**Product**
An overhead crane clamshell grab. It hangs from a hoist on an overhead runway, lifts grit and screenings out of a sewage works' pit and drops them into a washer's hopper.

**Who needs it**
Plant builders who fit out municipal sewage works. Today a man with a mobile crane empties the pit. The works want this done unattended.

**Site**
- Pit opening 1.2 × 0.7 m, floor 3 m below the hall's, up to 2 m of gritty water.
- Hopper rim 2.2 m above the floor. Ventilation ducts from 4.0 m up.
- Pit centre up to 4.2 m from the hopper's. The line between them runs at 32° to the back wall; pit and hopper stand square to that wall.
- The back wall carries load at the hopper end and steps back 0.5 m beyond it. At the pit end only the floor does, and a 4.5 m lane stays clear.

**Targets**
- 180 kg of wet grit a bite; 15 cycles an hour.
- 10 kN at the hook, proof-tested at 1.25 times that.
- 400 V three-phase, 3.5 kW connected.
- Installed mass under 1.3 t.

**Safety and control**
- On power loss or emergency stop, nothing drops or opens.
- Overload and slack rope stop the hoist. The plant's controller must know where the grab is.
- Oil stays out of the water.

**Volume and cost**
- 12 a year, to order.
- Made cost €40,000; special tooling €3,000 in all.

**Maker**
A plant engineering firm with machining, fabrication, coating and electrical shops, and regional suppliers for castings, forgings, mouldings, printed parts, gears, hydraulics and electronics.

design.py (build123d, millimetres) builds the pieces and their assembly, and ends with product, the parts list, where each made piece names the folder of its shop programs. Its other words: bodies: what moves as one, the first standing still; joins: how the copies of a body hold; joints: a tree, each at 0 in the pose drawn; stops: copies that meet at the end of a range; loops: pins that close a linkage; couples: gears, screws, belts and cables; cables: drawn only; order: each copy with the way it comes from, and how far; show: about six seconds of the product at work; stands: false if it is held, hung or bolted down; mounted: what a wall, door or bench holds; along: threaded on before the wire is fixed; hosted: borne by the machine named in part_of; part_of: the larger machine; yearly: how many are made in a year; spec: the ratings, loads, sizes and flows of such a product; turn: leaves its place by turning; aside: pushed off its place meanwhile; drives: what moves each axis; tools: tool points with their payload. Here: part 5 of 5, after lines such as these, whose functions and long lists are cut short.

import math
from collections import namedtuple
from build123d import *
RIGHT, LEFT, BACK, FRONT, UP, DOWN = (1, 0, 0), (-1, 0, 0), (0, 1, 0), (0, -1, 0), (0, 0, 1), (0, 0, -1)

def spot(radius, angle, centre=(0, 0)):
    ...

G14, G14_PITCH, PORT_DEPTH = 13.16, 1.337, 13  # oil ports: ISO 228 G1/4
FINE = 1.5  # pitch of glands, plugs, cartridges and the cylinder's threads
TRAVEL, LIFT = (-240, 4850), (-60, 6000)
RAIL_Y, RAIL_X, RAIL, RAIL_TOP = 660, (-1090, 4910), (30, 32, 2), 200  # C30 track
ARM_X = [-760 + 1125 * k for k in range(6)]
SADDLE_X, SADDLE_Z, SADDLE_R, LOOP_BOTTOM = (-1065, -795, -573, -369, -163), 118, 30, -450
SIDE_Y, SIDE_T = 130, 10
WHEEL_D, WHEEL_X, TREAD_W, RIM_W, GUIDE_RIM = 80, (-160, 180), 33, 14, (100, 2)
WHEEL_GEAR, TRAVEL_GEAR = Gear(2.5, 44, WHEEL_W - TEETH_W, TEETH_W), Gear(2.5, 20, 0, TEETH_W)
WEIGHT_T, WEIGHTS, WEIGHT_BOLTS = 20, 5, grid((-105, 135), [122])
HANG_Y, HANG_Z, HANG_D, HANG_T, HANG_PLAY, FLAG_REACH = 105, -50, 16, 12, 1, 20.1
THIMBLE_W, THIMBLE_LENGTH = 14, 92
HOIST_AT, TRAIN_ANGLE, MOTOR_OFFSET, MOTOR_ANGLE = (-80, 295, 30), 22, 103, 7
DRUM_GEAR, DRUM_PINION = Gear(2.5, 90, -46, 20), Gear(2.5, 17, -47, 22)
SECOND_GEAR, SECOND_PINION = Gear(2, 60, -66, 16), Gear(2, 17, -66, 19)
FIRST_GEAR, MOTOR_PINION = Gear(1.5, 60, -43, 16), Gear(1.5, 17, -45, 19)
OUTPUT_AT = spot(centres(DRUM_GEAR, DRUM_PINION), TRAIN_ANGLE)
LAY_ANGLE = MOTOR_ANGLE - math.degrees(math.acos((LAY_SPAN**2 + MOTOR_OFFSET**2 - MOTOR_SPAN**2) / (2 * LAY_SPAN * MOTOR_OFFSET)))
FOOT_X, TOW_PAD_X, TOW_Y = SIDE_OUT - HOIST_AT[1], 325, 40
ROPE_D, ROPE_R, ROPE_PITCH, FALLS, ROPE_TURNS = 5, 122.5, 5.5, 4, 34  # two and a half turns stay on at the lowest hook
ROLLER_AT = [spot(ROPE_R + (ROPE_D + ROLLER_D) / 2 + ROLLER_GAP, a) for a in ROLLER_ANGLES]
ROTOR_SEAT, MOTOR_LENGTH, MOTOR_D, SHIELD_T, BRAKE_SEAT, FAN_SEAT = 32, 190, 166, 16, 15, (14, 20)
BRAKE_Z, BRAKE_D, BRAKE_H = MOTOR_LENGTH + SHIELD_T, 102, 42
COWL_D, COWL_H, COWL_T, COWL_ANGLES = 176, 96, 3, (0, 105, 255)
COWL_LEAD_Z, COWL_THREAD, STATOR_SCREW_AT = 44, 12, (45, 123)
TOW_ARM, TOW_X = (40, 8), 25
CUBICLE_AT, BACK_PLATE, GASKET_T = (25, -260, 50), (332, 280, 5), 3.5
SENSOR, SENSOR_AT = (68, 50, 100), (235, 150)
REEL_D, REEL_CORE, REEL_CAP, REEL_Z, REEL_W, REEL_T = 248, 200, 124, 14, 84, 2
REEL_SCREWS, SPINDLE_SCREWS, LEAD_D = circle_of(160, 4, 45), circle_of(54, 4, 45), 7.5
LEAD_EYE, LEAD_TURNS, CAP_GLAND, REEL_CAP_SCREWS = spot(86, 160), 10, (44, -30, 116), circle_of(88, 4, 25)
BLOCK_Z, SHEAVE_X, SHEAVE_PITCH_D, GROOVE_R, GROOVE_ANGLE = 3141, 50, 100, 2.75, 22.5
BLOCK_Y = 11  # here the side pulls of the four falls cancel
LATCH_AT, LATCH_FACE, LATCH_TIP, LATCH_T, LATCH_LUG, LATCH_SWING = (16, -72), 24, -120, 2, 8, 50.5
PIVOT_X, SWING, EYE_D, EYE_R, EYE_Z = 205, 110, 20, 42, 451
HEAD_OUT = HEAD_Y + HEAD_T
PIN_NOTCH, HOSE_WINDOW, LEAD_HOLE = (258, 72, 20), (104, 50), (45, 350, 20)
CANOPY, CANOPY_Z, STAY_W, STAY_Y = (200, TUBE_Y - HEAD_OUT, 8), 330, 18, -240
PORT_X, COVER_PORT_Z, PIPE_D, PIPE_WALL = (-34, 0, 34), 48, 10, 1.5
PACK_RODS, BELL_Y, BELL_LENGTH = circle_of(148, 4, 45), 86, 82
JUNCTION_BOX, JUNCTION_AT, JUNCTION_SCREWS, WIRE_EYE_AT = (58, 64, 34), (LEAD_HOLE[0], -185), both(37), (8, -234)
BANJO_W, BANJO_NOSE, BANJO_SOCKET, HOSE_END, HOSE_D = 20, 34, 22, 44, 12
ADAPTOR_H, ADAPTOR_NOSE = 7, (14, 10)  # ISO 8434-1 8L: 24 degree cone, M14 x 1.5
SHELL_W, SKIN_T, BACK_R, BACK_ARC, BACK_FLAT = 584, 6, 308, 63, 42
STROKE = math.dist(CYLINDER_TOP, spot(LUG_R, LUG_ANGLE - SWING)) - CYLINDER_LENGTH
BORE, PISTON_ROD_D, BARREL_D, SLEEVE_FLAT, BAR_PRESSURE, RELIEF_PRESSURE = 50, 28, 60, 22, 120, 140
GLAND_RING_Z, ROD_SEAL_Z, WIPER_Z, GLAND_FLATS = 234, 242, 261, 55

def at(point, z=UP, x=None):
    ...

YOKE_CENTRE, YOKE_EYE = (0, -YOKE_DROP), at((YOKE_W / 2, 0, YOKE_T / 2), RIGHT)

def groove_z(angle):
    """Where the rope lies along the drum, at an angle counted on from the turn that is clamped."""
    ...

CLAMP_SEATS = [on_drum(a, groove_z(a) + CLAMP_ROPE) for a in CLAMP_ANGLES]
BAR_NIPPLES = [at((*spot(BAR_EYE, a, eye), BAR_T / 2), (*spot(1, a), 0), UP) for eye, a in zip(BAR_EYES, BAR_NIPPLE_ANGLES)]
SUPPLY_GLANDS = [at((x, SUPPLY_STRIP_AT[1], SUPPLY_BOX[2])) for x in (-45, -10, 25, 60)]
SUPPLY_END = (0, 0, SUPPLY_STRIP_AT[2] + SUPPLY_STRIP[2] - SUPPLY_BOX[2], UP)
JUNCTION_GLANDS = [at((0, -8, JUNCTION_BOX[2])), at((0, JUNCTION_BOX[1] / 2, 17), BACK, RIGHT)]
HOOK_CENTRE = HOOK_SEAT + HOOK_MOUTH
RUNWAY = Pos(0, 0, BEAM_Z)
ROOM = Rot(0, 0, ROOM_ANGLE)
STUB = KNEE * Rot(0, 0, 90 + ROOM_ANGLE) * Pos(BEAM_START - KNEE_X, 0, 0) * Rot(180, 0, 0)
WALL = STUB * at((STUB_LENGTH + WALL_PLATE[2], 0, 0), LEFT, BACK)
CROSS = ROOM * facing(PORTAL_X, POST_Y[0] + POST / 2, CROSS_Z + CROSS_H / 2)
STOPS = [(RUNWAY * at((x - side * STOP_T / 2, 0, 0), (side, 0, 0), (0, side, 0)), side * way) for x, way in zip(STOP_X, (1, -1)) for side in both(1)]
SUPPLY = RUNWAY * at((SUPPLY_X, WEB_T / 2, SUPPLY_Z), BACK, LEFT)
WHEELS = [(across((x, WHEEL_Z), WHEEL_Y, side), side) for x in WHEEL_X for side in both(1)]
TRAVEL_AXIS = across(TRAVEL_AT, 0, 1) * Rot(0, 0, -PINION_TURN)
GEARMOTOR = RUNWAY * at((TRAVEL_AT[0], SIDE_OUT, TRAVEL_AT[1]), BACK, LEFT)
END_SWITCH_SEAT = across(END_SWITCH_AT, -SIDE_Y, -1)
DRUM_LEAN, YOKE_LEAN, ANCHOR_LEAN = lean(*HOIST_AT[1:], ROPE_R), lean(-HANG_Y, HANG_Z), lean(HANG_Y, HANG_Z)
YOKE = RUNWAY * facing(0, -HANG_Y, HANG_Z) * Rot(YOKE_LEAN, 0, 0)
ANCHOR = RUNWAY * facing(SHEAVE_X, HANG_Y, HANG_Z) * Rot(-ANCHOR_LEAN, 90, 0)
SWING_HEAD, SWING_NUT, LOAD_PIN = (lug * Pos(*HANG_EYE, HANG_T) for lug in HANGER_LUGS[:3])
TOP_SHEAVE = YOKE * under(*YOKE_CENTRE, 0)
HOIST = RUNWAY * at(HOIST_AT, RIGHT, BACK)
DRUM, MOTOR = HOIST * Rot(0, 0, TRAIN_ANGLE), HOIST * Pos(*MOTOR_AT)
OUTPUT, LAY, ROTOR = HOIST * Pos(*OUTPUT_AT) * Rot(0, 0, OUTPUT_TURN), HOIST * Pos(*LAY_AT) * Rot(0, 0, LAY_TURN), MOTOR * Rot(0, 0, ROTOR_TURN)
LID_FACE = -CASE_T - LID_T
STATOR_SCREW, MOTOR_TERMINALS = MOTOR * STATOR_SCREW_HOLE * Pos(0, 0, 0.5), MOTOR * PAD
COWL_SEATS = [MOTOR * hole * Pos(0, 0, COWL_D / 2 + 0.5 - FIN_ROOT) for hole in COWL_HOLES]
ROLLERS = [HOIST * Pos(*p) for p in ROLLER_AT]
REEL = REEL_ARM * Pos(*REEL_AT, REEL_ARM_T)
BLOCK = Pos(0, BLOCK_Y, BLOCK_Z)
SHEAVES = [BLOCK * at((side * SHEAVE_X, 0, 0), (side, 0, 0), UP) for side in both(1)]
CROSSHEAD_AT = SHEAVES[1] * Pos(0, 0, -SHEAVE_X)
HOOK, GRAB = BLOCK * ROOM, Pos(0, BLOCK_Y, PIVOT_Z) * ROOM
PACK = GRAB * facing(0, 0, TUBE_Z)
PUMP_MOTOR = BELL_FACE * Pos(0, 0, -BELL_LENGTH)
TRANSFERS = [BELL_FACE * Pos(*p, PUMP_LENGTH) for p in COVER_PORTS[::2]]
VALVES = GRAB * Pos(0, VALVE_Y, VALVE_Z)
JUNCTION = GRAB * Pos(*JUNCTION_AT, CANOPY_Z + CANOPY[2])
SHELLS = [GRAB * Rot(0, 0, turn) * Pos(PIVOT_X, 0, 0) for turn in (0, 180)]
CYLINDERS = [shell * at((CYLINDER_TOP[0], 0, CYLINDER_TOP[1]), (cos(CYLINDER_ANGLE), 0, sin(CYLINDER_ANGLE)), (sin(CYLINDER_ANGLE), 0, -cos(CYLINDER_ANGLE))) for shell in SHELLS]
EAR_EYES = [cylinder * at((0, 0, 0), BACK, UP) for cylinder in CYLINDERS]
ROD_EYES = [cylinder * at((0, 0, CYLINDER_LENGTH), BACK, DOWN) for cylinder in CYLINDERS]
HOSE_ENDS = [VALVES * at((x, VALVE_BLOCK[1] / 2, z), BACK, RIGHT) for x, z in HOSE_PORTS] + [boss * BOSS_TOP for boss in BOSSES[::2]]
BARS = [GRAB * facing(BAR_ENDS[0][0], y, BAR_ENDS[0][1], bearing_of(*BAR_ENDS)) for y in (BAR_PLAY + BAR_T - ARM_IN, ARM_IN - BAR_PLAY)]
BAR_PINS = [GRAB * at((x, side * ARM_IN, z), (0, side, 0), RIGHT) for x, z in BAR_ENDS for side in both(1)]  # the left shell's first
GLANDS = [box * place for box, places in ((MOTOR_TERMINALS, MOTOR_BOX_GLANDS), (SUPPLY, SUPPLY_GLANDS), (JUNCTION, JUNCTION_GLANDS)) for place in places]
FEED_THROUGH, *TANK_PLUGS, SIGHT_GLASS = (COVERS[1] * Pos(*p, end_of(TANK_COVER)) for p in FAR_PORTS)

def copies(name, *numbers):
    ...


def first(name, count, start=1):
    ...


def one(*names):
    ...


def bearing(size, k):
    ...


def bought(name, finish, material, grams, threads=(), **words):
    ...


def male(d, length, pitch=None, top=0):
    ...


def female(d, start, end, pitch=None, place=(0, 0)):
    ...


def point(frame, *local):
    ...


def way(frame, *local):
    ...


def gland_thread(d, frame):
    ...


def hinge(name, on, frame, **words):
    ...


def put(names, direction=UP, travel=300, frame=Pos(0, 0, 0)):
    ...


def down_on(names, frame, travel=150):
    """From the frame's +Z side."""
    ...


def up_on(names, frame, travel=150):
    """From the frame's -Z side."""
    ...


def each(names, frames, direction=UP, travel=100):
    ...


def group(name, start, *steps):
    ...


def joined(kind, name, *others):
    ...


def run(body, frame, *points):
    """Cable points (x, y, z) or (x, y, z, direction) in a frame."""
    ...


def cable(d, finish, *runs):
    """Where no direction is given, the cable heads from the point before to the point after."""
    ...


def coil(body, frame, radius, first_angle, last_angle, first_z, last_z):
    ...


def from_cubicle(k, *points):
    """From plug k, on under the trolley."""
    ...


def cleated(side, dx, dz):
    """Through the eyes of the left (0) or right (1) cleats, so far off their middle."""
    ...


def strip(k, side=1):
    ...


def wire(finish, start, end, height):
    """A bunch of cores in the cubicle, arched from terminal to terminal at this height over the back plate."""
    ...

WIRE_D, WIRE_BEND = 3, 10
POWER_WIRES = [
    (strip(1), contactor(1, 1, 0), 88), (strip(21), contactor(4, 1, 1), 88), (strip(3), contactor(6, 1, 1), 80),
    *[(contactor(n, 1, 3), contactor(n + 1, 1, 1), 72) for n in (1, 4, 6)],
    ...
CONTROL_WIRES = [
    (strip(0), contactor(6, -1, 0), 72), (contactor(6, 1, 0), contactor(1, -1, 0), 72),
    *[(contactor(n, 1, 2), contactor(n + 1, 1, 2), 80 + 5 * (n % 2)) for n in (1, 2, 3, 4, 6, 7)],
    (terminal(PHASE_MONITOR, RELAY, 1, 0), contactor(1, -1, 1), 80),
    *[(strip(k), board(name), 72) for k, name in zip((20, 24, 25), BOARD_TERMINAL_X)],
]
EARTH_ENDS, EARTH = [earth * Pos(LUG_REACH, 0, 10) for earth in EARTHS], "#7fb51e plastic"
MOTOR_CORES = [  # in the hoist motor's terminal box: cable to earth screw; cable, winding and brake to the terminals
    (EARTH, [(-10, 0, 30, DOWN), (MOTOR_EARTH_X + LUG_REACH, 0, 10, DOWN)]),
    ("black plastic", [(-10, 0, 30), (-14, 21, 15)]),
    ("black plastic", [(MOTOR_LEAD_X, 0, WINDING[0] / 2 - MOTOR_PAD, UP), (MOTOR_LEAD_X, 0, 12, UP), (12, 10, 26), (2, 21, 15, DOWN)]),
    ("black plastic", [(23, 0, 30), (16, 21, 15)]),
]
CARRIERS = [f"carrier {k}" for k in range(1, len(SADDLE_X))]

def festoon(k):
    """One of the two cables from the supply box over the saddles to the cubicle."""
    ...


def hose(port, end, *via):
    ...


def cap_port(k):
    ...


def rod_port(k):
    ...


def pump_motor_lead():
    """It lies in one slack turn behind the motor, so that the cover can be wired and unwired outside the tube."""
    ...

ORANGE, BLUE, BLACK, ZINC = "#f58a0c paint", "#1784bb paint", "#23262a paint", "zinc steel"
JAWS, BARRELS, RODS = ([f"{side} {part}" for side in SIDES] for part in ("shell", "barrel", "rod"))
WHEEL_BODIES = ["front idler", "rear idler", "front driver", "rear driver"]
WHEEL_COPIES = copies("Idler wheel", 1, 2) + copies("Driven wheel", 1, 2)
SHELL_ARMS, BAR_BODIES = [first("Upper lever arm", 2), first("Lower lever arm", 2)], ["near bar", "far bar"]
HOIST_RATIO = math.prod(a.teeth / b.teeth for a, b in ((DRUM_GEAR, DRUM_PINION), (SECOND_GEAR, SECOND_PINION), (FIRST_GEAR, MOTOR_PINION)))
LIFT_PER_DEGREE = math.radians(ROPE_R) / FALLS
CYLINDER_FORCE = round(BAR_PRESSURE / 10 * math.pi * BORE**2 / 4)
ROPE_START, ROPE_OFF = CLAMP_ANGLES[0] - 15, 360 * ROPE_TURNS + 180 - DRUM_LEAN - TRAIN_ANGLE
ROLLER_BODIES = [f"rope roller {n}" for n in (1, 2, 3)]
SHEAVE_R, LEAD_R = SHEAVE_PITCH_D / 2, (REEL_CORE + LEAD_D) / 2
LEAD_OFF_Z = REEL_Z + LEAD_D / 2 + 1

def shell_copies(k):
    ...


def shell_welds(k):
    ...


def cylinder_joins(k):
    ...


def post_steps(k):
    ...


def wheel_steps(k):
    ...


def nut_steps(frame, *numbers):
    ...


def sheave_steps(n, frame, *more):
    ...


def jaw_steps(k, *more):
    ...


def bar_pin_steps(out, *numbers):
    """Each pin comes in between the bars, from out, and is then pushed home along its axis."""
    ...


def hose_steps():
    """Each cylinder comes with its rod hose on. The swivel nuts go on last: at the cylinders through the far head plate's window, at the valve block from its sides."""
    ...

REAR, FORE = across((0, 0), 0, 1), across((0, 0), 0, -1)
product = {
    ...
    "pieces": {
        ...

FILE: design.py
        "Banjo": bought("banjo G1/4 with cutting ring 10L", ORANGE, "steel", 70),
        "Banjo bolt": bought("banjo bolt G1/4 with sealing edge", ORANGE, "steel", 40, [male(G14, BANJO_W + 11, G14_PITCH)]),
        "Hose adaptor": bought("straight adaptor G1/4 to 8L", ORANGE, "steel", 30, [male(G14, 11, G14_PITCH), male(*ADAPTOR_NOSE, FINE, ADAPTOR_H + ADAPTOR_NOSE[1])]),
        "Hose end": bought("crimped hose end DKOL 8L with swivel nut, DN6", ORANGE, "steel", 45, [female(ADAPTOR_NOSE[0], ADAPTOR_H + 2, ADAPTOR_H + ADAPTOR_NOSE[1], FINE)]),
        "Banjo hose end": bought("crimped hose end with banjo eye G1/4, DN6", ORANGE, "steel", 85),
        "Terminal box": bought("terminal box IP68, 400 V 10 A, 4 terminals", ORANGE, "aluminium", 170, [gland_thread(20, g) for g in JUNCTION_GLANDS]),
        "Wire eye": bought("eye bolt M8", ORANGE, "steel", 40, [male(8, 7.5)]),
        "Grease nipple": bought("grease nipple DIN 71412 M8x1", ORANGE, "steel", 5, [male(8, 6, 1)]),
        "Bar nipple": bought("grease nipple DIN 71412 M6x1", ORANGE, "steel", 3, [male(6, 5.5)]),
        "Rod seal": bought("rod seal 28x36x6", "blue plastic", "TPU", 3),
        "Wiper": bought("wiper 28x36x5", "black rubber", "rubber NBR", 3),
        "Piston seal": bought("piston seal 50x42x4", "black rubber", "rubber NBR", 3),
    },
    "bodies": {
        "runway": one("Beam flange"),
        **{name: [f"Festoon carrier-{k + 1}"] for k, name in enumerate(CARRIERS)},
        "tow carrier": one("Tow carrier"),
        "trolley": [
            *one("Front plate", "Rear plate", "Swing pin", "Swing washer", "Travel motor", "End switch", "Load pin", "Gear case", "Gear lid", "Drum support", "Drum seal", "Motor seal", "Spindle seal",
                 "Stator screw", "Motor housing", "Hoist stator", "Outer ring 6006", "Motor wave washer", "Motor terminal box", "End shield", "Brake magnet", "Brake cowl", "Limit switch",
                 "Tow arm", "Tow pin", "Tow screw", "Back plate", "Cover gasket", "Cubicle cover", "Short DIN rail",
                 "Terminal strip", "Phase monitor", "Brake rectifier", "Sensor board", "Sensor bracket", "Position sensor", "Reel arm", "Reel spindle"),
            *[name for piece, count in {
                "Hanger lug": 4, "Flag screw": 2, "Counterweight": WEIGHTS, "Weight bolt": 2, "Lock nut": 3, "Drop lug": 2, "Lug screw": 4, "Wheel axle": 4, "Wheel spacer": 4, "Gauge shim": 12, "Inner ring 6204": 8, "Tie rod": 2,
                "Cable cleat": 4, "Washer": 8, "Trolley nut": 8, "Travel bush": 2, "Travel motor screw": 4, "End switch screw": 2, "Lid screw": 9, "Lid dowel": 2, "Gear oil plug": 2, "Foot screw": 6,
                "Outer ring 6007": 2, "Outer ring 6203": 4, "Gear wave washer": 2, "Roller axle": 3, "Roller washer": 3, "Roller nut": 3, "Motor screw": 4, "Motor box screw": 2, "Brake screw": 3, "Shield screw": 4,
                "Cowl washer": 3, "Cowl screw": 3, "Cover washer": 4, "Speed contactor": 2, "Limit screw": 2, "Tow bolt": 2, "Cubicle spacer": 4, "Spacer screw": 8, "Cover post": 4, "Cover screw": 8,
                "Long DIN rail": 2, "DIN rail screw": 6, "Contactor": 6, "Board post": 4, "Board screw": 4, "Cable gland": 2, "Socket": 10, "Plug": 10, "Sensor screw": 4,
                "Reel arm bolt": 2, "Spindle screw": 4}.items() for name in first(piece, count)],
            "Outer ring 6204-12", *copies("Earth lug", 1, 3), *copies("Earth screw", 1, 3),
        ],
        "yoke": [*one("Sheave yoke", "Sheave axle"), *first("Yoke cheek", 2), *first("Axle collar", 2), "Inner ring 6204-9", "Washer-9", "Trolley nut-9"],
        "dead end": one("Rope thimble"),
        **{name: [f"Rope roller-{k + 1}"] for k, name in enumerate(ROLLER_BODIES)},
        **{name: [WHEEL_COPIES[k], *first("Outer ring 6204", 2, 2 * k + 1)] for k, name in enumerate(WHEEL_BODIES)},
        "travel shaft": [*one("Travel shaft", "Travel motor output"), *first("Travel pinion", 2), *first("Small key", 3)],
        "drum": [*one("Drum tube", "Drum shaft", "Drum wheel"), *[name for piece in ("Drum key", "Drum disc", "Rope clamp", "Rope clamp bolt", "End washer", "End bolt", "Inner ring 6007") for name in first(piece, 2)]],
        "output shaft": [*one("Output shaft", "Second wheel", "Gear collar", "Limit switch hub"), *first("Output key", 2), *first("Inner ring 6203", 2)],
        "lay shaft": [*one("Lay shaft", "First wheel", "Gear key"), "Gear collar-2", *first("Inner ring 6203", 2, 3)],
        "hoist rotor": [*one("Rotor shaft", "Motor pinion", "Hoist rotor", "Brake disc", "Motor fan", "Circlip", "Inner ring 6006"), *copies("Small key", 4, 5), "Inner ring 6204-12"],
        "reel": [*one("Reel hub", "Reel grommet", "Reel gland"), *first("Reel flange", 2), *first("Reel screw", 8)],
        **{name: [f"Sheave-{k + 1}", f"Outer ring 6204-{k + 9}"] for k, name in enumerate(("top sheave", "left sheave", "right sheave"))},
        "block": [*one("Crosshead", "Thrust housing washer", "Swivel screw"), *first("Sheave cover", 4), *copies("Washer", 16, 17), *copies("Thin nut", 7, 8), *copies("Inner ring 6204", 10, 11)],
        "head": [
            *one("Head tube", "Hook", "Hook nut", "Thrust shaft washer", "Bridge", "Lifting eye", "Keel plate", "Canopy", "Pump cover", "Motor cover", "Bell housing", "Pump motor", "Pump",
                 "Valve block", "Check valve", "Rod check valve", "Terminal box", "Wire eye", "Feed-through", "Sight glass"),
            *[name for piece, count in {
                "Head plate": 2, "Head grommet": 2, "Transfer tube": 2, "Tube O-ring": 4, "Gallery plug": 3, "Shock valve": 2, "Canopy stay": 2, "Cover ring": 2, "Cover O-ring": 2, "Tank screw": 16, "Tank plug": 2, "Pack rod": 4, "Pack nut": 4, "Bell screw": 4, "Pump screw": 2, "Valve bolt": 2, "Relief valve": 2,
                "Port extension": 3, "Banjo": 6, "Banjo bolt": 6, "Oil pipe": 3, "Hose adaptor": 4, "Hose end": 4, "Terminal box screw": 2, "Pivot pin": 2, "Ear pin": 2, "Keeper plate": 4, "Keeper bolt": 8, "Grease nipple": 4}.items()
              for name in first(piece, count)],
            *copies("Cable gland", 7, 8),
        ],
        "latch": one("Hook latch"),
        "pump shaft": one("Pump motor shaft", "Motor hub", "Spider", "Pump hub", "Pump shaft"),
        **{JAWS[k]: shell_copies(k) for k in (0, 1)},
        **{BARRELS[k]: [*[f"{piece}-{k + 1}" for piece in ("Barrel", "Barrel cap", "Ear sleeve", "Cylinder gland", "Gland bush", "Gland O-ring", "Rod seal", "Wiper")], *first("Port boss", 2, 2 * k + 1),
                        *first("Eye bush", 2, 2 * k + 1), f"Hose adaptor-{5 + k}", f"Hose end-{5 + k}", f"Banjo hose end-{k + 1}", f"Banjo bolt-{7 + k}"] for k in (0, 1)},
        **{RODS[k]: [*[f"{piece}-{k + 1}" for piece in ("Piston rod", "Rod sleeve", "Piston", "Piston seal", "Guide ring")], *first("Eye bush", 2, 2 * k + 5), f"Grease nipple-{k + 5}"] for k in (0, 1)},
        **{name: [f"Sync bar-{k + 1}", *first("Bar bush", 2, 2 * k + 1), *first("Bar nipple", 2, 2 * k + 1)] for k, name in enumerate(BAR_BODIES)},
    },
    # All welds are MAG fillet or butt welds; wear plate is preheated.
    # Thin nuts, set screws, keeper bolts, the pistons and all screws in hoist and power pack are set with medium thread locker; those through the back plate with thread sealant.
    "joins": [
        *joined("weld", "Beam web-1", *first("Beam flange", 2), "Tail web-1"), *joined("weld", "Lower tail-1", "Beam flange-1", "Tail web-1"), *joined("weld", "Upper tail-1", "Beam flange-2", "Tail web-1"),
        *joined("weld", "Stub web-1", *first("Stub flange", 2)), *joined("weld", "Stub flange-2", *first("Wall gusset", 2)),
        *joined("weld", "Knee plate-1", *first("Beam flange", 2), *one("Beam web", "Stub web"), *first("Stub flange", 2)),
        *joined("weld", "Wall plate-1", "Stub web-1", *first("Stub flange", 2), *first("Wall gusset", 2)),
        *[join for n in (1, 2) for join in (*joined("weld", f"Post-{n}", f"Foot plate-{n}", f"Cap plate-{n}", f"Knee gusset-{n}"), *joined("weld", f"Knee gusset-{n}", f"Cap plate-{n}"))],
        *joined("weld", "Cross beam-1", *copies("Cap plate", 3, 4), *first("End cap", 2), "Hanger plate-1"),
        *joined("weld", "Lower tail-1", *first("Stop block", 2)),

        *joined("clamp", "Festoon rail-1", "Festoon clamp-1", *first("Rail hanger", len(ARM_X))),
        *joined("weld", "Front plate-1", *copies("Hanger lug", 1, 2)), *joined("weld", "Rear plate-1", *copies("Hanger lug", 3, 4)), *joined("weld", "Sheave yoke-1", *first("Yoke cheek", 2)),
        *joined("clamp", "Tie rod-1", *copies("Cable cleat", 1, 2)), *joined("clamp", "Tie rod-2", *copies("Cable cleat", 3, 4)),
        *[join for k, wheel in enumerate(WHEEL_COPIES) for join in joined("press", wheel, *first("Outer ring 6204", 2, 2 * k + 1))],
        *[[f"Sheave-{n}", f"Outer ring 6204-{n + 8}", "press"] for n in (1, 2, 3)],
        *joined("press", "Front plate-1", "Travel bush-1"), *joined("press", "Rear plate-1", "Travel bush-2"),
        *joined("press", "Gear case-1", *first("Lid dowel", 2), *one("Drum seal", "Motor seal")), *joined("press", "Gear lid-1", "Spindle seal-1"),
        *joined("press", "Drum shaft-1", "Drum wheel-1", *first("Inner ring 6007", 2)),
        *joined("press", "Output shaft-1", "Second wheel-1", *copies("Inner ring 6203", 1, 2)), *joined("press", "Lay shaft-1", *copies("Inner ring 6203", 3, 4)),
        *joined("press", "Rotor shaft-1", "Motor pinion-1", "Hoist rotor-1", "Motor fan-1", "Inner ring 6006-1", "Inner ring 6204-12"), *joined("press", "Motor housing-1", "Hoist stator-1"),
        *joined("weld", "Drum tube-1", *first("Drum disc", 2)), *joined("weld", "Drum shaft-1", *first("Drum disc", 2)),
        *[join for rail, modules in (("Long DIN rail-1", [*first("Contactor", 4), "Speed contactor-1"]), ("Short DIN rail-1", [*first("Contactor", 2, 5), "Speed contactor-2", *one("Phase monitor", "Brake rectifier")]), ("Long DIN rail-2", one("Terminal strip")))
          for join in joined("snap", rail, *modules)],
        *joined("snap", "Rotor shaft-1", "Circlip-1"), *joined("glue", "Back plate-1", "Cover gasket-1"),
        *joined("rests", "Lifting eye-1", "Hook-1"),
        *joined("weld", "Head tube-1", *first("Head plate", 2), *first("Cover ring", 2), *first("Canopy stay", 2)), *joined("weld", "Bridge-1", *first("Head plate", 2), "Lifting eye-1"),
        *joined("weld", "Keel plate-1", *first("Head plate", 2)), *joined("weld", "Canopy-1", "Head plate-1", *first("Canopy stay", 2)),
        *joined("press", "Motor hub-1", "Pump motor shaft-1"), *joined("press", "Pump hub-1", "Pump shaft-1"),
        *[join for n in (1, 2, 3) for join in joined("crimp", f"Oil pipe-{n}", *copies("Banjo", n, n + 3))],  # cutting rings under union nuts
        *[join for n in (1, 2) for join in joined("press", f"Sync bar-{n}", *first("Bar bush", 2, 2 * n - 1))],
        *[[f"Head plate-{n}", f"Head grommet-{n}", "press"] for n in (1, 2)], *joined("press", "Reel flange-2", "Reel grommet-1"),
        *[join for k in (0, 1) for join in shell_welds(k) + cylinder_joins(k)],
    ],
    "joints": [
        {"name": "travel", "type": "slide", "on": "runway", "moves": "trolley", "at": point(RUNWAY), "axis": RIGHT, "range": TRAVEL},
        *[{"name": name, "type": "slide", "on": "runway", "moves": name, "at": point(RUNWAY, SADDLE_X[k + 1], RAIL_Y, RAIL_TOP), "axis": RIGHT, "range": [end * (k + 1) / len(SADDLE_X) for end in TRAVEL]}
          for k, name in enumerate(CARRIERS)],
        {"name": "tow carrier", "type": "slide", "on": "runway", "moves": "tow carrier", "at": point(RUNWAY, TOW_X, RAIL_Y, RAIL_TOP), "axis": RIGHT, "range": TRAVEL},
        *[hinge(name, "trolley", WHEELS[k][0], axis=BACK) for k, name in enumerate(WHEEL_BODIES)],
        *[hinge(name, "trolley", frame) for name, frame in (("travel shaft", TRAVEL_AXIS), ("output shaft", OUTPUT), ("lay shaft", LAY), ("hoist rotor", ROTOR), ("reel", REEL), *zip(ROLLER_BODIES, ROLLERS))],
        hinge("yoke", "trolley", YOKE, axis=RIGHT, range=[-YOKE_LEAN - 3, 6], holds_by="load"),
        hinge("dead end", "trolley", ANCHOR, axis=LEFT, range=[-ANCHOR_LEAN - 3, 6], holds_by="load"),
        hinge("top sheave", "yoke", TOP_SHEAVE),
        hinge("drum", "trolley", DRUM, range=[end / LIFT_PER_DEGREE for end in LIFT]),
        {"name": "hoist", "type": "cord", "on": "trolley", "moves": "block", "at": point(RUNWAY, 0, BLOCK_Y, HANG_Z), "axis": DOWN, "range": LIFT},  # four falls round this point
        *[hinge(name, "block", frame) for name, frame in zip(("left sheave", "right sheave"), SHEAVES)],
        hinge("swivel", "block", HOOK, moves="head", holds_by=one("Swivel screw", "Hook")),
        hinge("latch", "head", HOOK * at((0, *LATCH_AT), LEFT), range=[0, LATCH_SWING], holds_by=one("Hook latch", "Hook")),
        hinge("pump shaft", "head", PUMP_MOTOR),
        *[hinge(JAWS[k], "head", SHELLS[k] * at((0, 0, 0), BACK), range=[0, SWING]) for k in (0, 1)],
        *[hinge(BARRELS[k], "head", EAR_EYES[k]) for k in (0, 1)],
        *[{"name": RODS[k], "type": "slide", "on": BARRELS[k], "moves": RODS[k], "at": point(CYLINDERS[k], 0, 0, ROD_SEAL_Z), "axis": way(CYLINDERS[k]), "range": [0, STROKE]} for k in (0, 1)],
        *[hinge(name, JAWS[0], pin) for name, pin in zip(BAR_BODIES, BAR_PINS[2:])],
    ],
    "loops": [
        {"between": ["tow carrier", "trolley"], "type": "slot", "along": UP, "at": point(RUNWAY, TOW_X, RAIL_Y, HOIST_AT[2] + TOW_Y), "axis": BACK},
        *[{"between": [RODS[k], JAWS[k]], "at": point(ROD_EYES[k]), "axis": way(ROD_EYES[k])} for k in (0, 1)],
        *[{"between": [name, JAWS[1]], "at": point(pin), "axis": way(pin)} for name, pin in zip(BAR_BODIES, BAR_PINS)],
    ],
    "stops": [
        *[{"joint": "travel", "at": end, "between": ["Front plate-1", buffer]} for end, buffer in zip(TRAVEL, copies("Buffer", 1, 3))],
        *[{"joint": RODS[k], "at": 0, "between": [f"Piston-{k + 1}", f"Barrel cap-{k + 1}"]} for k in (0, 1)],
        {"joint": RODS[0], "at": STROKE, "between": first("Lip", 2)},
        {"joint": "latch", "at": 0, "between": one("Hook latch", "Hook")},
    ],
    "couples": [
        {"follows": "rear driver", "drive": "travel", "ratio": math.degrees(2 / WHEEL_D), "between": ["Driven wheel-2", "Beam flange-1"], "friction": True},
        {"follows": "travel shaft", "drive": "rear driver", "ratio": -WHEEL_GEAR.teeth / TRAVEL_GEAR.teeth, "between": ["Travel pinion-2", "Driven wheel-2"]},
        {"follows": "front driver", "drive": "travel shaft", "ratio": -TRAVEL_GEAR.teeth / WHEEL_GEAR.teeth, "between": one("Driven wheel", "Travel pinion")},
        *[{"follows": name, "drive": "travel", "ratio": (k + 1) / len(SADDLE_X), "cable": True} for k, name in enumerate(CARRIERS)],  # each is towed once its loop is taut; spread evenly
        {"follows": "hoist", "drive": "drum", "ratio": LIFT_PER_DEGREE, "drum": "Drum tube-1"},
        {"follows": "output shaft", "drive": "drum", "ratio": -DRUM_GEAR.teeth / DRUM_PINION.teeth, "between": one("Output shaft", "Drum wheel")},
        {"follows": "lay shaft", "drive": "output shaft", "ratio": -SECOND_GEAR.teeth / SECOND_PINION.teeth, "between": one("Lay shaft", "Second wheel")},
        {"follows": "hoist rotor", "drive": "lay shaft", "ratio": -FIRST_GEAR.teeth / MOTOR_PINION.teeth, "between": one("Motor pinion", "First wheel")},
        {"follows": "reel", "drive": "hoist", "ratio": math.degrees(1 / LEAD_R), "cable": True},
    ],
    "drives": [
        {"joint": "travel", "by": one("Travel motor", "Travel motor output"), "rated": 500, "peak": 1000, "speed": 333, "brake": True},
        {"joint": "drum", "by": one("Hoist stator", "Hoist rotor"), "rated": round(6.1 * HOIST_RATIO * 0.9), "peak": 650, "speed": round(2800 * 6 / HOIST_RATIO), "brake": True},
        {"joint": "pump shaft", "by": one("Pump motor", "Pump motor shaft"), "rated": 10, "peak": 22, "speed": 8500},
        *[{"joint": RODS[k], "by": [f"Barrel-{k + 1}", f"Piston-{k + 1}"], "rated": CYLINDER_FORCE, "peak": round(CYLINDER_FORCE * RELIEF_PRESSURE / BAR_PRESSURE), "speed": 19, "brake": True} for k in (0, 1)],
    ],
    "tools": [{"on": "Lip-1", "at": point(SHELLS[0], BACK_R, 0, -BACK_FLAT), "payload_kg": 180}],
    # The wall cabinet holds isolator, 16 A breaker, main contactor, 24 V supply, controller, safety relay and stop button; its cables end in the supply box.
    # 400 V rail, 3 ph 50 Hz, 16 A: festoon power cable 4 x 2.5, plug 7, terminal strip, fuses for each motor. The phase monitor lies behind the hoist's fuses.
    # 24 V rail, 5 A: festoon control cable 18 x 0.75, plug 8; it feeds the coils and, over the sensor board's 0.5 A fuse, the sensors; no brake hangs on it.
    # The stop button drops the main contactor and the coils: motors and brakes lose their supply together, so both brakes apply; the check valves lock the shells.
    # Hoist motor, 4.5 A, 20 A starting: K1 up, K2 down, K3 fast; plug 2, the motor's terminal box.
    # Its brake, 180 V DC 0.14 A, is fed from the motor's side of K1 and K2: rectifier, the fourth pole of K1 or K2 on its DC side, plug 2, terminal box.
    # Travel motor, 0.8 A: K6 left, K7 right, K8 fast; plug 6. The rectifier of its brake hangs on the motor's side of K6 and K7.
    # Pump motor, 3.5 A: K4 close, K5 open; plug 9, slip rings, yellow lead, terminal box, feed-through. Each reversing pair locks its mate out by a break contact.
    # In the coil circuits of K1 and K2: phase monitor, limit switch (plug 1), load pin (plug 3), thermal switch. Of K6 to K8: end switch (plug 4), thermal switch.
    # To the controller: the travel encoder (plug 5), zeroed at the end switch and checked at each girder clip by the position sensor (plug 10).
    # Earth: a lead to the beam's own screw; a core to the back plate's, to the hoist motor's, to the travel motor's, and over the fourth slip ring to the grab's metal terminal box.
    # The cores between two devices in the cubicle are drawn as one bunch
    "cables": [
        cable(ROPE_D, "steel", coil("drum", DRUM, ROPE_R, ROPE_START, ROPE_OFF, groove_z(ROPE_START), groove_z(ROPE_OFF))),
        cable(ROPE_D, "steel", run("trolley", DRUM, (*spot(ROPE_R, ROPE_OFF), groove_z(ROPE_OFF))),
              coil("block", BLOCK * at((-SHEAVE_X, 0, 0), RIGHT, BACK), SHEAVE_R, -DRUM_LEAN, YOKE_LEAN - 180, 0, 0),
              coil("yoke", YOKE * Pos(*YOKE_CENTRE), SHEAVE_R, 180, 0, 0, 0),
              coil("block", BLOCK * at((SHEAVE_X, 0, 0), RIGHT, BACK), SHEAVE_R, YOKE_LEAN - 180, -ANCHOR_LEAN, 0, 0),
              run("dead end", ANCHOR, (0, -THIMBLE_LENGTH, 0))),
        festoon(0), festoon(1), *[wire("black plastic", *ends) for ends in POWER_WIRES], *[wire("blue plastic", *ends) for ends in CONTROL_WIRES],
        wire(EARTH, strip(27), EARTH_ENDS[0], 72), cable(5, EARTH, run("runway", EARTH_ENDS[1], (0, 0, 0, UP), (0, 0, 40, UP)), run("runway", WALL, (230, 60, 0, DOWN))),
        *[cable(12, "black rubber", run("runway", SUPPLY * gland, SUPPLY_END, (0, 0, 30, UP)), run("runway", WALL, (x, 60, 0, DOWN))) for gland, x in zip(SUPPLY_GLANDS[2:], (290, 260))],
        cable(6, "black rubber", from_cubicle(0, (-128, -165, -150, BACK), *cleated(0, -11, -11), (-175, 260, -130), (-188, 390, -60)), run("trolley", HOIST, (OUTPUT_AT[0], OUTPUT_AT[1] - 26, LID_FACE - 20, BACK))),
        cable(12, "black rubber", from_cubicle(1, (-110, -160, -162), *cleated(0, 0, -13), (-100, 250, -155), (-20, 420, -155)), run("trolley", GLANDS[0], (0, 0, 30, DOWN), (0, 0, -20, DOWN))),
        cable(6, "black rubber", run("trolley", GLANDS[1], (0, 0, -12, UP), (0, 0, 40, UP)), run("trolley", MOTOR, *[(0, -r, MOTOR_LENGTH + COWL_LEAD_Z, BACK) for r in (COWL_D / 2, BRAKE_D / 2)])),
        *[cable(WIRE_D, finish, run("trolley", MOTOR_TERMINALS, *points)) for finish, points in MOTOR_CORES],
        cable(6, "black rubber", from_cubicle(2, (-98, -165, -185), cleated(0, 11, -9)[0], (-80, 55, -80)), run("trolley", LOAD_PIN, (0, 0, 22, DOWN))),
        cable(6, "black rubber", from_cubicle(3, (40, -200, -195), (115, -140, -185), *cleated(1, -12, 2), (260, 175, -100), (280, 180, 40)), run("trolley", END_SWITCH_SEAT, (25, -20, -60), (0, 0, -SIDE_T - 8, UP))),
        cable(6, "black rubber", from_cubicle(4, (55, -195, -180), (112, -135, -172), *cleated(1, -4, 3), (200, 260, -150)), run("trolley", GEARMOTOR, (0, -43.25, 215, BACK))),
        cable(8, "black rubber", from_cubicle(5, (85, -170, -160), *cleated(1, 7, 2), (190, 200, -150)), run("trolley", GEARMOTOR, (0, -70, 130, BACK))),
        cable(LEAD_D, "black rubber", from_cubicle(8, (160, -140, -205), (260, -65, -216)), run("trolley", REEL, (0, 0, -20, UP), (0, 0, 88, UP))),
        cable(6, "black rubber", from_cubicle(9, (192, -215, -130, RIGHT), (232, -215, -60), (CUBICLE_AT[0] + SENSOR_AT[0], -220, CUBICLE_AT[2] + SENSOR_AT[1] - SENSOR[1] / 2, UP))),
        cable(LEAD_D, "#d8cf62 plastic", run("reel", REEL, (*CAP_GLAND, RIGHT), (CAP_GLAND[0] + 26, *CAP_GLAND[1:], RIGHT), (102, 5, 118, BACK), (40, 80, 122), (-55, 56, 134), (*LEAD_EYE, REEL_Z + REEL_W + REEL_T + 4, DOWN), (*LEAD_EYE, REEL_Z + REEL_W, DOWN))),
        cable(LEAD_D, "#d8cf62 plastic", coil("reel", REEL, LEAD_R, 160, 180 + 360 * LEAD_TURNS, REEL_Z + REEL_W - LEAD_D / 2, LEAD_OFF_Z),
              run("trolley", REEL, (-LEAD_R, -30, LEAD_OFF_Z, FRONT)), run("block", RUNWAY, (212, -170, -380, DOWN), (252, -165, -495, DOWN), (205, -150, -560)),
              run("head", JUNCTION * JUNCTION_GLANDS[0], (0, 0, 25, DOWN), (0, 0, -23, DOWN))),
        cable(2, "steel", run("head", RUNWAY, (208, -170, -380)), run("head", GRAB, (*WIRE_EYE_AT, CANOPY_Z + CANOPY[2] + 33.5))),
        cable(LEAD_D, "black rubber", run("head", JUNCTION * JUNCTION_GLANDS[1], (0, 0, -22, UP), (0, 0, 25, UP)), run("head", GRAB, (LEAD_HOLE[0], -HEAD_OUT, LEAD_HOLE[1], BACK), (LEAD_HOLE[0], HEAD_OUT, LEAD_HOLE[1], BACK), (10, 250, 300)),
              run("head", FEED_THROUGH, (0, 50, 75, FRONT), (0, 0, 25, DOWN))),
        pump_motor_lead(),
        # hoses from the valve block: the upper pair closes, the lower pair opens
        hose(0, rod_port(1), (-100, 0, 280, LEFT)), hose(1, cap_port(1)), hose(2, rod_port(0), (100, 0, 280, RIGHT)), hose(3, cap_port(0)),
    ],
    "order": [
        # portal and runway
        *post_steps(0), *post_steps(1),
        group("cross beam", "Cross beam-1", put([*copies("Cap plate", 3, 4), "Hanger plate-1"], DOWN), up_on("End cap-1", CROSS), down_on("End cap-2", CROSS)),
        put("@cross beam"), put(first("Frame bolt", 12)), put(first("Frame nut", 12), DOWN, 100),
        group("beam", "Beam flange-1", put("Lower tail-1"), put(first("Stop block", 2)), put("Beam web-1"), put("Tail web-1"), put("Beam flange-2"), put("Upper tail-1"),
              put("Knee plate-1", LEFT), put("Stub web-1", RIGHT, 300, STUB), up_on("Stub flange-1", STUB), down_on("Stub flange-2", STUB),
              up_on("Wall plate-1", WALL), down_on(first("Wall gusset", 2), STUB)),
        put("@beam", DOWN, 500), put(first("Frame bolt", 4, 13)), {"put": first("Frame nut", 4, 13), "path": [[0, 0, -30], [400, 0, 0]]}, down_on(first("Wall anchor", 6), WALL),
        put(first("Rail arm", 6)), put(first("Girder clip", 12)[::2], BACK, 100), put(first("Girder clip", 12)[1::2], FRONT, 100), put(first("Clip bolt", 12)), put(first("Switch magnet", 4), BACK),
        down_on(one("Supply box", "Supply terminal strip"), SUPPLY), down_on(first("Supply screw", 2), SUPPLY), down_on(first("Cable gland", 4, 3), SUPPLY), down_on("Earth lug-2", SUPPLY), down_on("Earth screw-2", SUPPLY),
        # hoist
        group("drum", "Drum tube-1", up_on("Drum disc-1", HOIST), down_on("Drum disc-2", HOIST), up_on("Drum shaft-1", HOIST, 400),
              *[down_on(f"{name}-{n}", DRUM * place) for n, place in enumerate(CLAMP_SEATS, 1) for name in ("Rope clamp", "Rope clamp bolt")]),
        # bearings are pressed on by their inner rings, and slide into their housings
        group("lay shaft", "Lay shaft-1", up_on(bearing(6203, 4), HOIST), put("Gear key-1", RIGHT, 50, LAY), down_on("First wheel-1", HOIST), down_on("Gear collar-2", HOIST), down_on(bearing(6203, 3), HOIST)),
        group("output shaft", "Output shaft-1", put("Output key-1", RIGHT, 50, OUTPUT), put("Output key-2", LEFT, 50, OUTPUT), up_on("Second wheel-1", HOIST), up_on("Gear collar-1", HOIST),
              down_on(bearing(6203, 1), HOIST), up_on(bearing(6203, 2), HOIST)),
        group("rotor", "Rotor shaft-1", up_on("Motor pinion-1", HOIST), down_on("Hoist rotor-1", HOIST, 300), up_on(bearing(6006, 1), HOIST), down_on(bearing(6204, 12), HOIST), put("Small key-4", RIGHT, 50, ROTOR)),
        group("stator", "Motor housing-1", down_on("Hoist stator-1", HOIST, 250), down_on("Stator screw-1", STATOR_SCREW),
              *[down_on(names, MOTOR_TERMINALS) for names in ("Earth lug-3", "Earth screw-3", "Motor terminal box-1", first("Motor box screw", 2))], *each(first("Cable gland", 2), GLANDS)),
        group("hoist", "Gear case-1", down_on("Drum seal-1", HOIST), up_on("Motor seal-1", HOIST), up_on(first("Lid dowel", 2), HOIST),
              down_on("@drum", HOIST), up_on(bearing(6007, 1), HOIST), put("Drum key-1", RIGHT, 30, DRUM), put("Drum key-2", LEFT, 30, DRUM),
              # each wheel reaches behind the next shaft's bearing, so the three are meshed from the side and lowered in together
              group("gear train", "@output shaft", put("@lay shaft", (*spot(1, LAY_ANGLE), 0), 100, HOIST), put("Drum wheel-1", LEFT, 100, DRUM)),
              up_on("@gear train", HOIST), up_on("End washer-1", HOIST), up_on("End bolt-1", HOIST),
              *[put(f"Rope roller-{n}", (*p, 0), 150, HOIST) for n, p in enumerate(ROLLER_AT, 1)], *[down_on(first(name, 3), HOIST, 300) for name in ("Roller axle", "Roller washer", "Roller nut")],
              down_on("Drum support-1", HOIST), down_on(bearing(6007, 2), HOIST), down_on("End washer-2", HOIST), down_on("End bolt-2", HOIST),
              down_on("@rotor", HOIST, 350), down_on("@stator", HOIST, 350), down_on(first("Motor screw", 4), HOIST, 300),
              down_on("Motor wave washer-1", HOIST), down_on("End shield-1", HOIST), down_on(first("Shield screw", 4), HOIST), down_on(one("Brake disc", "Brake magnet"), HOIST), down_on(first("Brake screw", 3), HOIST),
              put("Small key-5", RIGHT, 50, ROTOR), down_on("Motor fan-1", HOIST), down_on("Circlip-1", HOIST), down_on("Brake cowl-1", HOIST), *each(first("Cowl washer", 3), COWL_SEATS), *each(first("Cowl screw", 3), COWL_SEATS),
              up_on(first("Gear wave washer", 2), HOIST), up_on("Gear lid-1", HOIST), up_on(first("Lid screw", 9), HOIST), up_on("Spindle seal-1", HOIST), up_on(first("Gear oil plug", 2), HOIST),
              up_on(one("Limit switch", "Limit switch hub"), HOIST), up_on(first("Limit screw", 2), HOIST),
              put("Tow arm-1", BACK), put(first("Tow bolt", 2), BACK), put("Tow pin-1", BACK), put("Tow screw-1", BACK)),
        # the trolley's halves close round the flange
        group("travel shaft", "Travel shaft-1", put(first("Small key", 2), RIGHT, 50, TRAVEL_AXIS), put("Travel pinion-2", BACK, 100)),
        *sheave_steps(1, TOP_SHEAVE, up_on("Axle collar-1", TOP_SHEAVE), down_on("Axle collar-2", TOP_SHEAVE)),
        group("yoke", "Sheave yoke-1", down_on("Yoke cheek-1", YOKE), up_on("Yoke cheek-2", YOKE), put("@sheave 1", FRONT, 150, YOKE),
              up_on("Sheave axle-1", TOP_SHEAVE), *nut_steps(TOP_SHEAVE, 9)),
        group("rear half", "Rear plate-1", put(copies("Hanger lug", 3, 4), FRONT), put("Rope thimble-1", FRONT), put("Load pin-1", LEFT), put("Flag screw-1", LEFT),
              put("Travel bush-2", FRONT), put("Drop lug-2", FRONT), put(copies("Lug screw", 3, 4), BACK), *wheel_steps(1), *wheel_steps(3), put(first("Tie rod", 2), FRONT), *nut_steps(REAR, 5, 6, 7, 8),
              put("End switch-1", FRONT), put(first("End switch screw", 2), BACK),
              put("@travel shaft", FRONT), put("Small key-3", RIGHT, 50, TRAVEL_AXIS), put(one("Travel motor", "Travel motor output"), BACK), put(first("Travel motor screw", 4), BACK),
              put("@hoist", BACK, 400), put(first("Foot screw", 6), FRONT), put(copies("Cable cleat", 2, 4), FRONT), put(copies("Cable cleat", 1, 3), FRONT)),
        {"put": ["@rear half"], "path": [[0, 300, 0], [0, 0, -400]]}, put("Travel pinion-1", FRONT, 100),
        group("front half", "Front plate-1", put(copies("Hanger lug", 1, 2), BACK), put("@yoke", BACK), put("Swing pin-1", LEFT), put("Flag screw-2", LEFT), put("Swing washer-1", RIGHT), put("Lock nut-3", RIGHT),
              put("Travel bush-1", BACK), put("Drop lug-1", BACK), put(copies("Lug screw", 1, 2), FRONT), *wheel_steps(0), *wheel_steps(2), *nut_steps(FORE, 1, 2), put(first("Cubicle spacer", 4), FRONT), put(first("Spacer screw", 4), BACK)),
        put("@front half", FRONT), *nut_steps(FORE, 3, 4),
        *[put(plate, FRONT) for plate in first("Counterweight", WEIGHTS)], put(first("Weight bolt", 2), FRONT), {"put": first("Lock nut", 2), "path": [[0, 40, 0], [-500, 0, 0]]},
        group("track", "Festoon rail-1", put("Tow carrier-1", LEFT, 1300), *[put(f"Festoon carrier-{n}", LEFT, 1100) for n in (4, 3, 2, 1)], put("Festoon clamp-1", LEFT), *[put(name, RIGHT, 5800) for name in first("Rail hanger", 6)]),
        put("@track", BACK, 100), put(first("Hanger bolt", 6)),
        *[step for n, (stop, side) in enumerate(STOPS, 1) for step in (
            group(f"stop {n}", f"End stop-{n}", put(f"Buffer-{n}", (0, 0, side), 60, stop)), put(f"@stop {n}", RIGHT, 100, stop),
            group(f"stop bolt {n}", f"Stop bolt-{n}", put(f"Stop lock nut-{n}")), put(f"@stop bolt {n}", DOWN, 100))],
        group("reel", one("Reel spindle", "Reel hub"), up_on("Reel flange-1", REEL), up_on(first("Reel screw", 4), REEL), down_on("Reel flange-2", REEL), down_on(first("Reel screw", 4, 5), REEL), down_on("Reel grommet-1", REEL),
              put("Reel gland-1", RIGHT, 100, REEL), up_on("Reel arm-1", REEL), up_on(first("Spindle screw", 4), REEL)),
        put("@reel", FRONT), put(first("Reel arm bolt", 2), FRONT),
        group("panel", "Back plate-1", put([*first("Long DIN rail", 2), "Short DIN rail-1", *first("Cover post", 4), *first("Board post", 4)], FRONT), put(first("DIN rail screw", 6), FRONT),
              put(first("Cover screw", 4), BACK), put(first("Socket", 10), BACK),
              group("sensor", "Sensor bracket-1", put("Position sensor-1", BACK), put(copies("Sensor screw", 3, 4), FRONT)), put("@sensor", BACK), put(copies("Sensor screw", 1, 2), BACK)),
        put("@panel", FRONT), put(first("Spacer screw", 4, 5), FRONT), *[put(name, FRONT) for name in (*first("Contactor", 6), *first("Speed contactor", 2), *one("Phase monitor", "Brake rectifier", "Terminal strip", "Sensor board", "Earth lug", "Earth screw"))],
        put(first("Board screw", 4), FRONT), put("Cover gasket-1", FRONT), put("Cubicle cover-1", FRONT), put(first("Cover washer", 4), FRONT), put(first("Cover screw", 4, 5), FRONT),
        {"put": first("Plug", 10), "path": [[0, 15, 0], [0, 0, -300]]},
        # hook block
        *sheave_steps(2, SHEAVES[0]), *sheave_steps(3, SHEAVES[1]),
        group("block", "Crosshead-1", put(one("Thrust housing washer", "Thrust shaft washer")), put(one("Hook", "Hook latch"), DOWN), put("Hook nut-1"), put("Swivel screw-1", BACK, 100, CROSSHEAD_AT),
              *[down_on(name, sheave) for k, sheave in enumerate(SHEAVES) for name in (f"Sheave cover-{2 * k + 1}", f"@sheave {k + 2}", f"Sheave cover-{2 * k + 2}", f"Washer-{k + 16}", f"Thin nut-{k + 7}")]),
        put("@block", DOWN),
        # grab
        group("head", "Head tube-1", down_on("Cover ring-1", PACK), up_on("Cover ring-2", PACK), down_on("Head plate-1", PACK, 300), up_on("Head plate-2", PACK, 300),
              group("eye", "Bridge-1", put("Lifting eye-1")), put("@eye"), put("Keel plate-1", DOWN), down_on(first("Canopy stay", 2), PACK), put("Canopy-1")),
        *[group(f"tube {n}", f"Transfer tube-{n}", up_on(f"Tube O-ring-{2 * n - 1}", PACK), down_on(f"Tube O-ring-{2 * n}", PACK)) for n in (1, 2)],
        group("pump", "Bell housing-1", down_on(one("Pump", "Pump shaft"), PACK), down_on(first("Pump screw", 2), PACK), up_on("Pump hub-1", PACK), down_on("@tube 1", PACK), down_on("@tube 2", PACK)),
        group("pump cover", "Pump cover-1", up_on("Cover O-ring-1", PACK), up_on(first("Pack rod", 4), PACK)),
        group("power pack", one("Pump motor", "Pump motor shaft"), down_on("Motor hub-1", PACK), down_on("Spider-1", PACK), down_on("@pump", PACK), down_on(first("Bell screw", 4), PACK), down_on("@pump cover", PACK),
              *[{"put": [f"Pack nut-{n}"], "path": [[15 * v for v in way(PACK, *DOWN)], [60 * v for v in way(PACK, *p, 0)]]} for n, p in enumerate(PACK_RODS, 1)]),
        group("motor cover", "Motor cover-1", down_on("Cover O-ring-2", PACK), up_on([*first("Tank plug", 2), *one("Feed-through", "Sight glass")], PACK)),
        group("valves", "Valve block-1", put("Rod check valve-1", DOWN), put(first("Gallery plug", 2), RIGHT, 100, GRAB), put("Gallery plug-3"),
              up_on(first("Shock valve", 2), PACK), up_on(first("Hose adaptor", 4), PACK)),
        *[group(f"pipe {n}", f"Oil pipe-{n}", put(f"Banjo-{n}"), put(f"Banjo-{n + 3}", DOWN)) for n in (1, 2, 3)],
        *[group(f"bar {n}", f"Sync bar-{n}", down_on(first("Bar bush", 2, 2 * n - 1), BARS[0]), down_on(f"Bar nipple-{2 * n}", BARS[0] * BAR_NIPPLES[1])) for n in (1, 2)],
        *jaw_steps(0, put("@bar 1", LEFT, 300, BARS[0]), put("@bar 2", LEFT, 300, BARS[0]), *bar_pin_steps(LEFT, 3, 4)), *jaw_steps(1),
        group("grab", "@head", down_on("Head grommet-1", PACK, 250), up_on("Head grommet-2", PACK, 250), down_on("@power pack", PACK, 520), down_on(first("Tank screw", 8), PACK), up_on("@motor cover", PACK), up_on(first("Tank screw", 8, 9), PACK),
              down_on("@valves", PACK, 200), put([*first("Valve bolt", 2), "Check valve-1", "Wire eye-1"]), put("Relief valve-1", LEFT, 200, GRAB), put("Relief valve-2", RIGHT, 200, GRAB),
              down_on(first("Port extension", 3), PACK), *[down_on(f"@pipe {n}", PACK) for n in (1, 2, 3)], down_on(first("Banjo bolt", 6), PACK),
              group("terminal box", "Terminal box-1", put("Cable gland-7"), up_on("Cable gland-8", PACK)), put("@terminal box"), put(first("Terminal box screw", 2)),
              put("@jaw 1", RIGHT, 600, BARS[0]), put("@jaw 2", LEFT, 400, GRAB), down_on([*first("Pivot pin", 2), *first("Ear pin", 2)], PACK, 350), *bar_pin_steps(DOWN, 1, 2),
              down_on(copies("Bar nipple", 1, 3), BARS[0] * BAR_NIPPLES[0]),
              *[{"put": [f"Keeper plate-{n}"], "path": [[0, 0, lift], [300 * v for v in way(PACK)]]} for n, lift in enumerate((8, 8, -8, -8), 1)],
              down_on(first("Keeper bolt", 8), PACK, 300), down_on(first("Grease nipple", 4), PACK, 300), *hose_steps()),
        # the eye is swung up the hook's point, past the latch
        {"put": ["@grab"], "turn": {"at": point(HOOK, 0, 0, HOOK_CENTRE), "axis": way(ROOM, *RIGHT), "angle": 20},
         "path": [point(ROOM, 0, 4, 11), [0, 0, 18], point(ROOM, 0, 8, 7), point(ROOM, 0, 36, 0), [0, 0, -300]], "aside": {"Hook latch-1": point(ROOM, 0, -28, 10)}},
    ],
    "show": [
        {"move": {"travel": 1500}, "seconds": 1.2},
        {"move": {"drum": 1600 / LIFT_PER_DEGREE}, "seconds": 1.2},
        {"move": {RODS[0]: STROKE}, "seconds": 1.2},
        {"move": {"drum": 0}, "seconds": 1.2},
        {"move": {"travel": 0}, "seconds": 1.2},
        {"move": {RODS[0]: 0}, "seconds": 1},
    ],
    "spec": {"grams": 1110000, "volts": 400, "watts": 3500, "loads": [{"on": "Hook-1", "newtons": 10000, "way": DOWN}],
             "flows": [{"of": "oil", "bar": BAR_PRESSURE, "in": start, "out": end, "bore": 3} for start, end in (
                 *[(point(tube), point(VALVES, x, 0, 0)) for tube, x in zip(TRANSFERS, PORT_X[::2])],
                 *[[point(HOSE_ENDS[k], 0, 0, HOSE_END - 2) for k in pair] for pair in ((0, 2), (1, 3))])]},
}
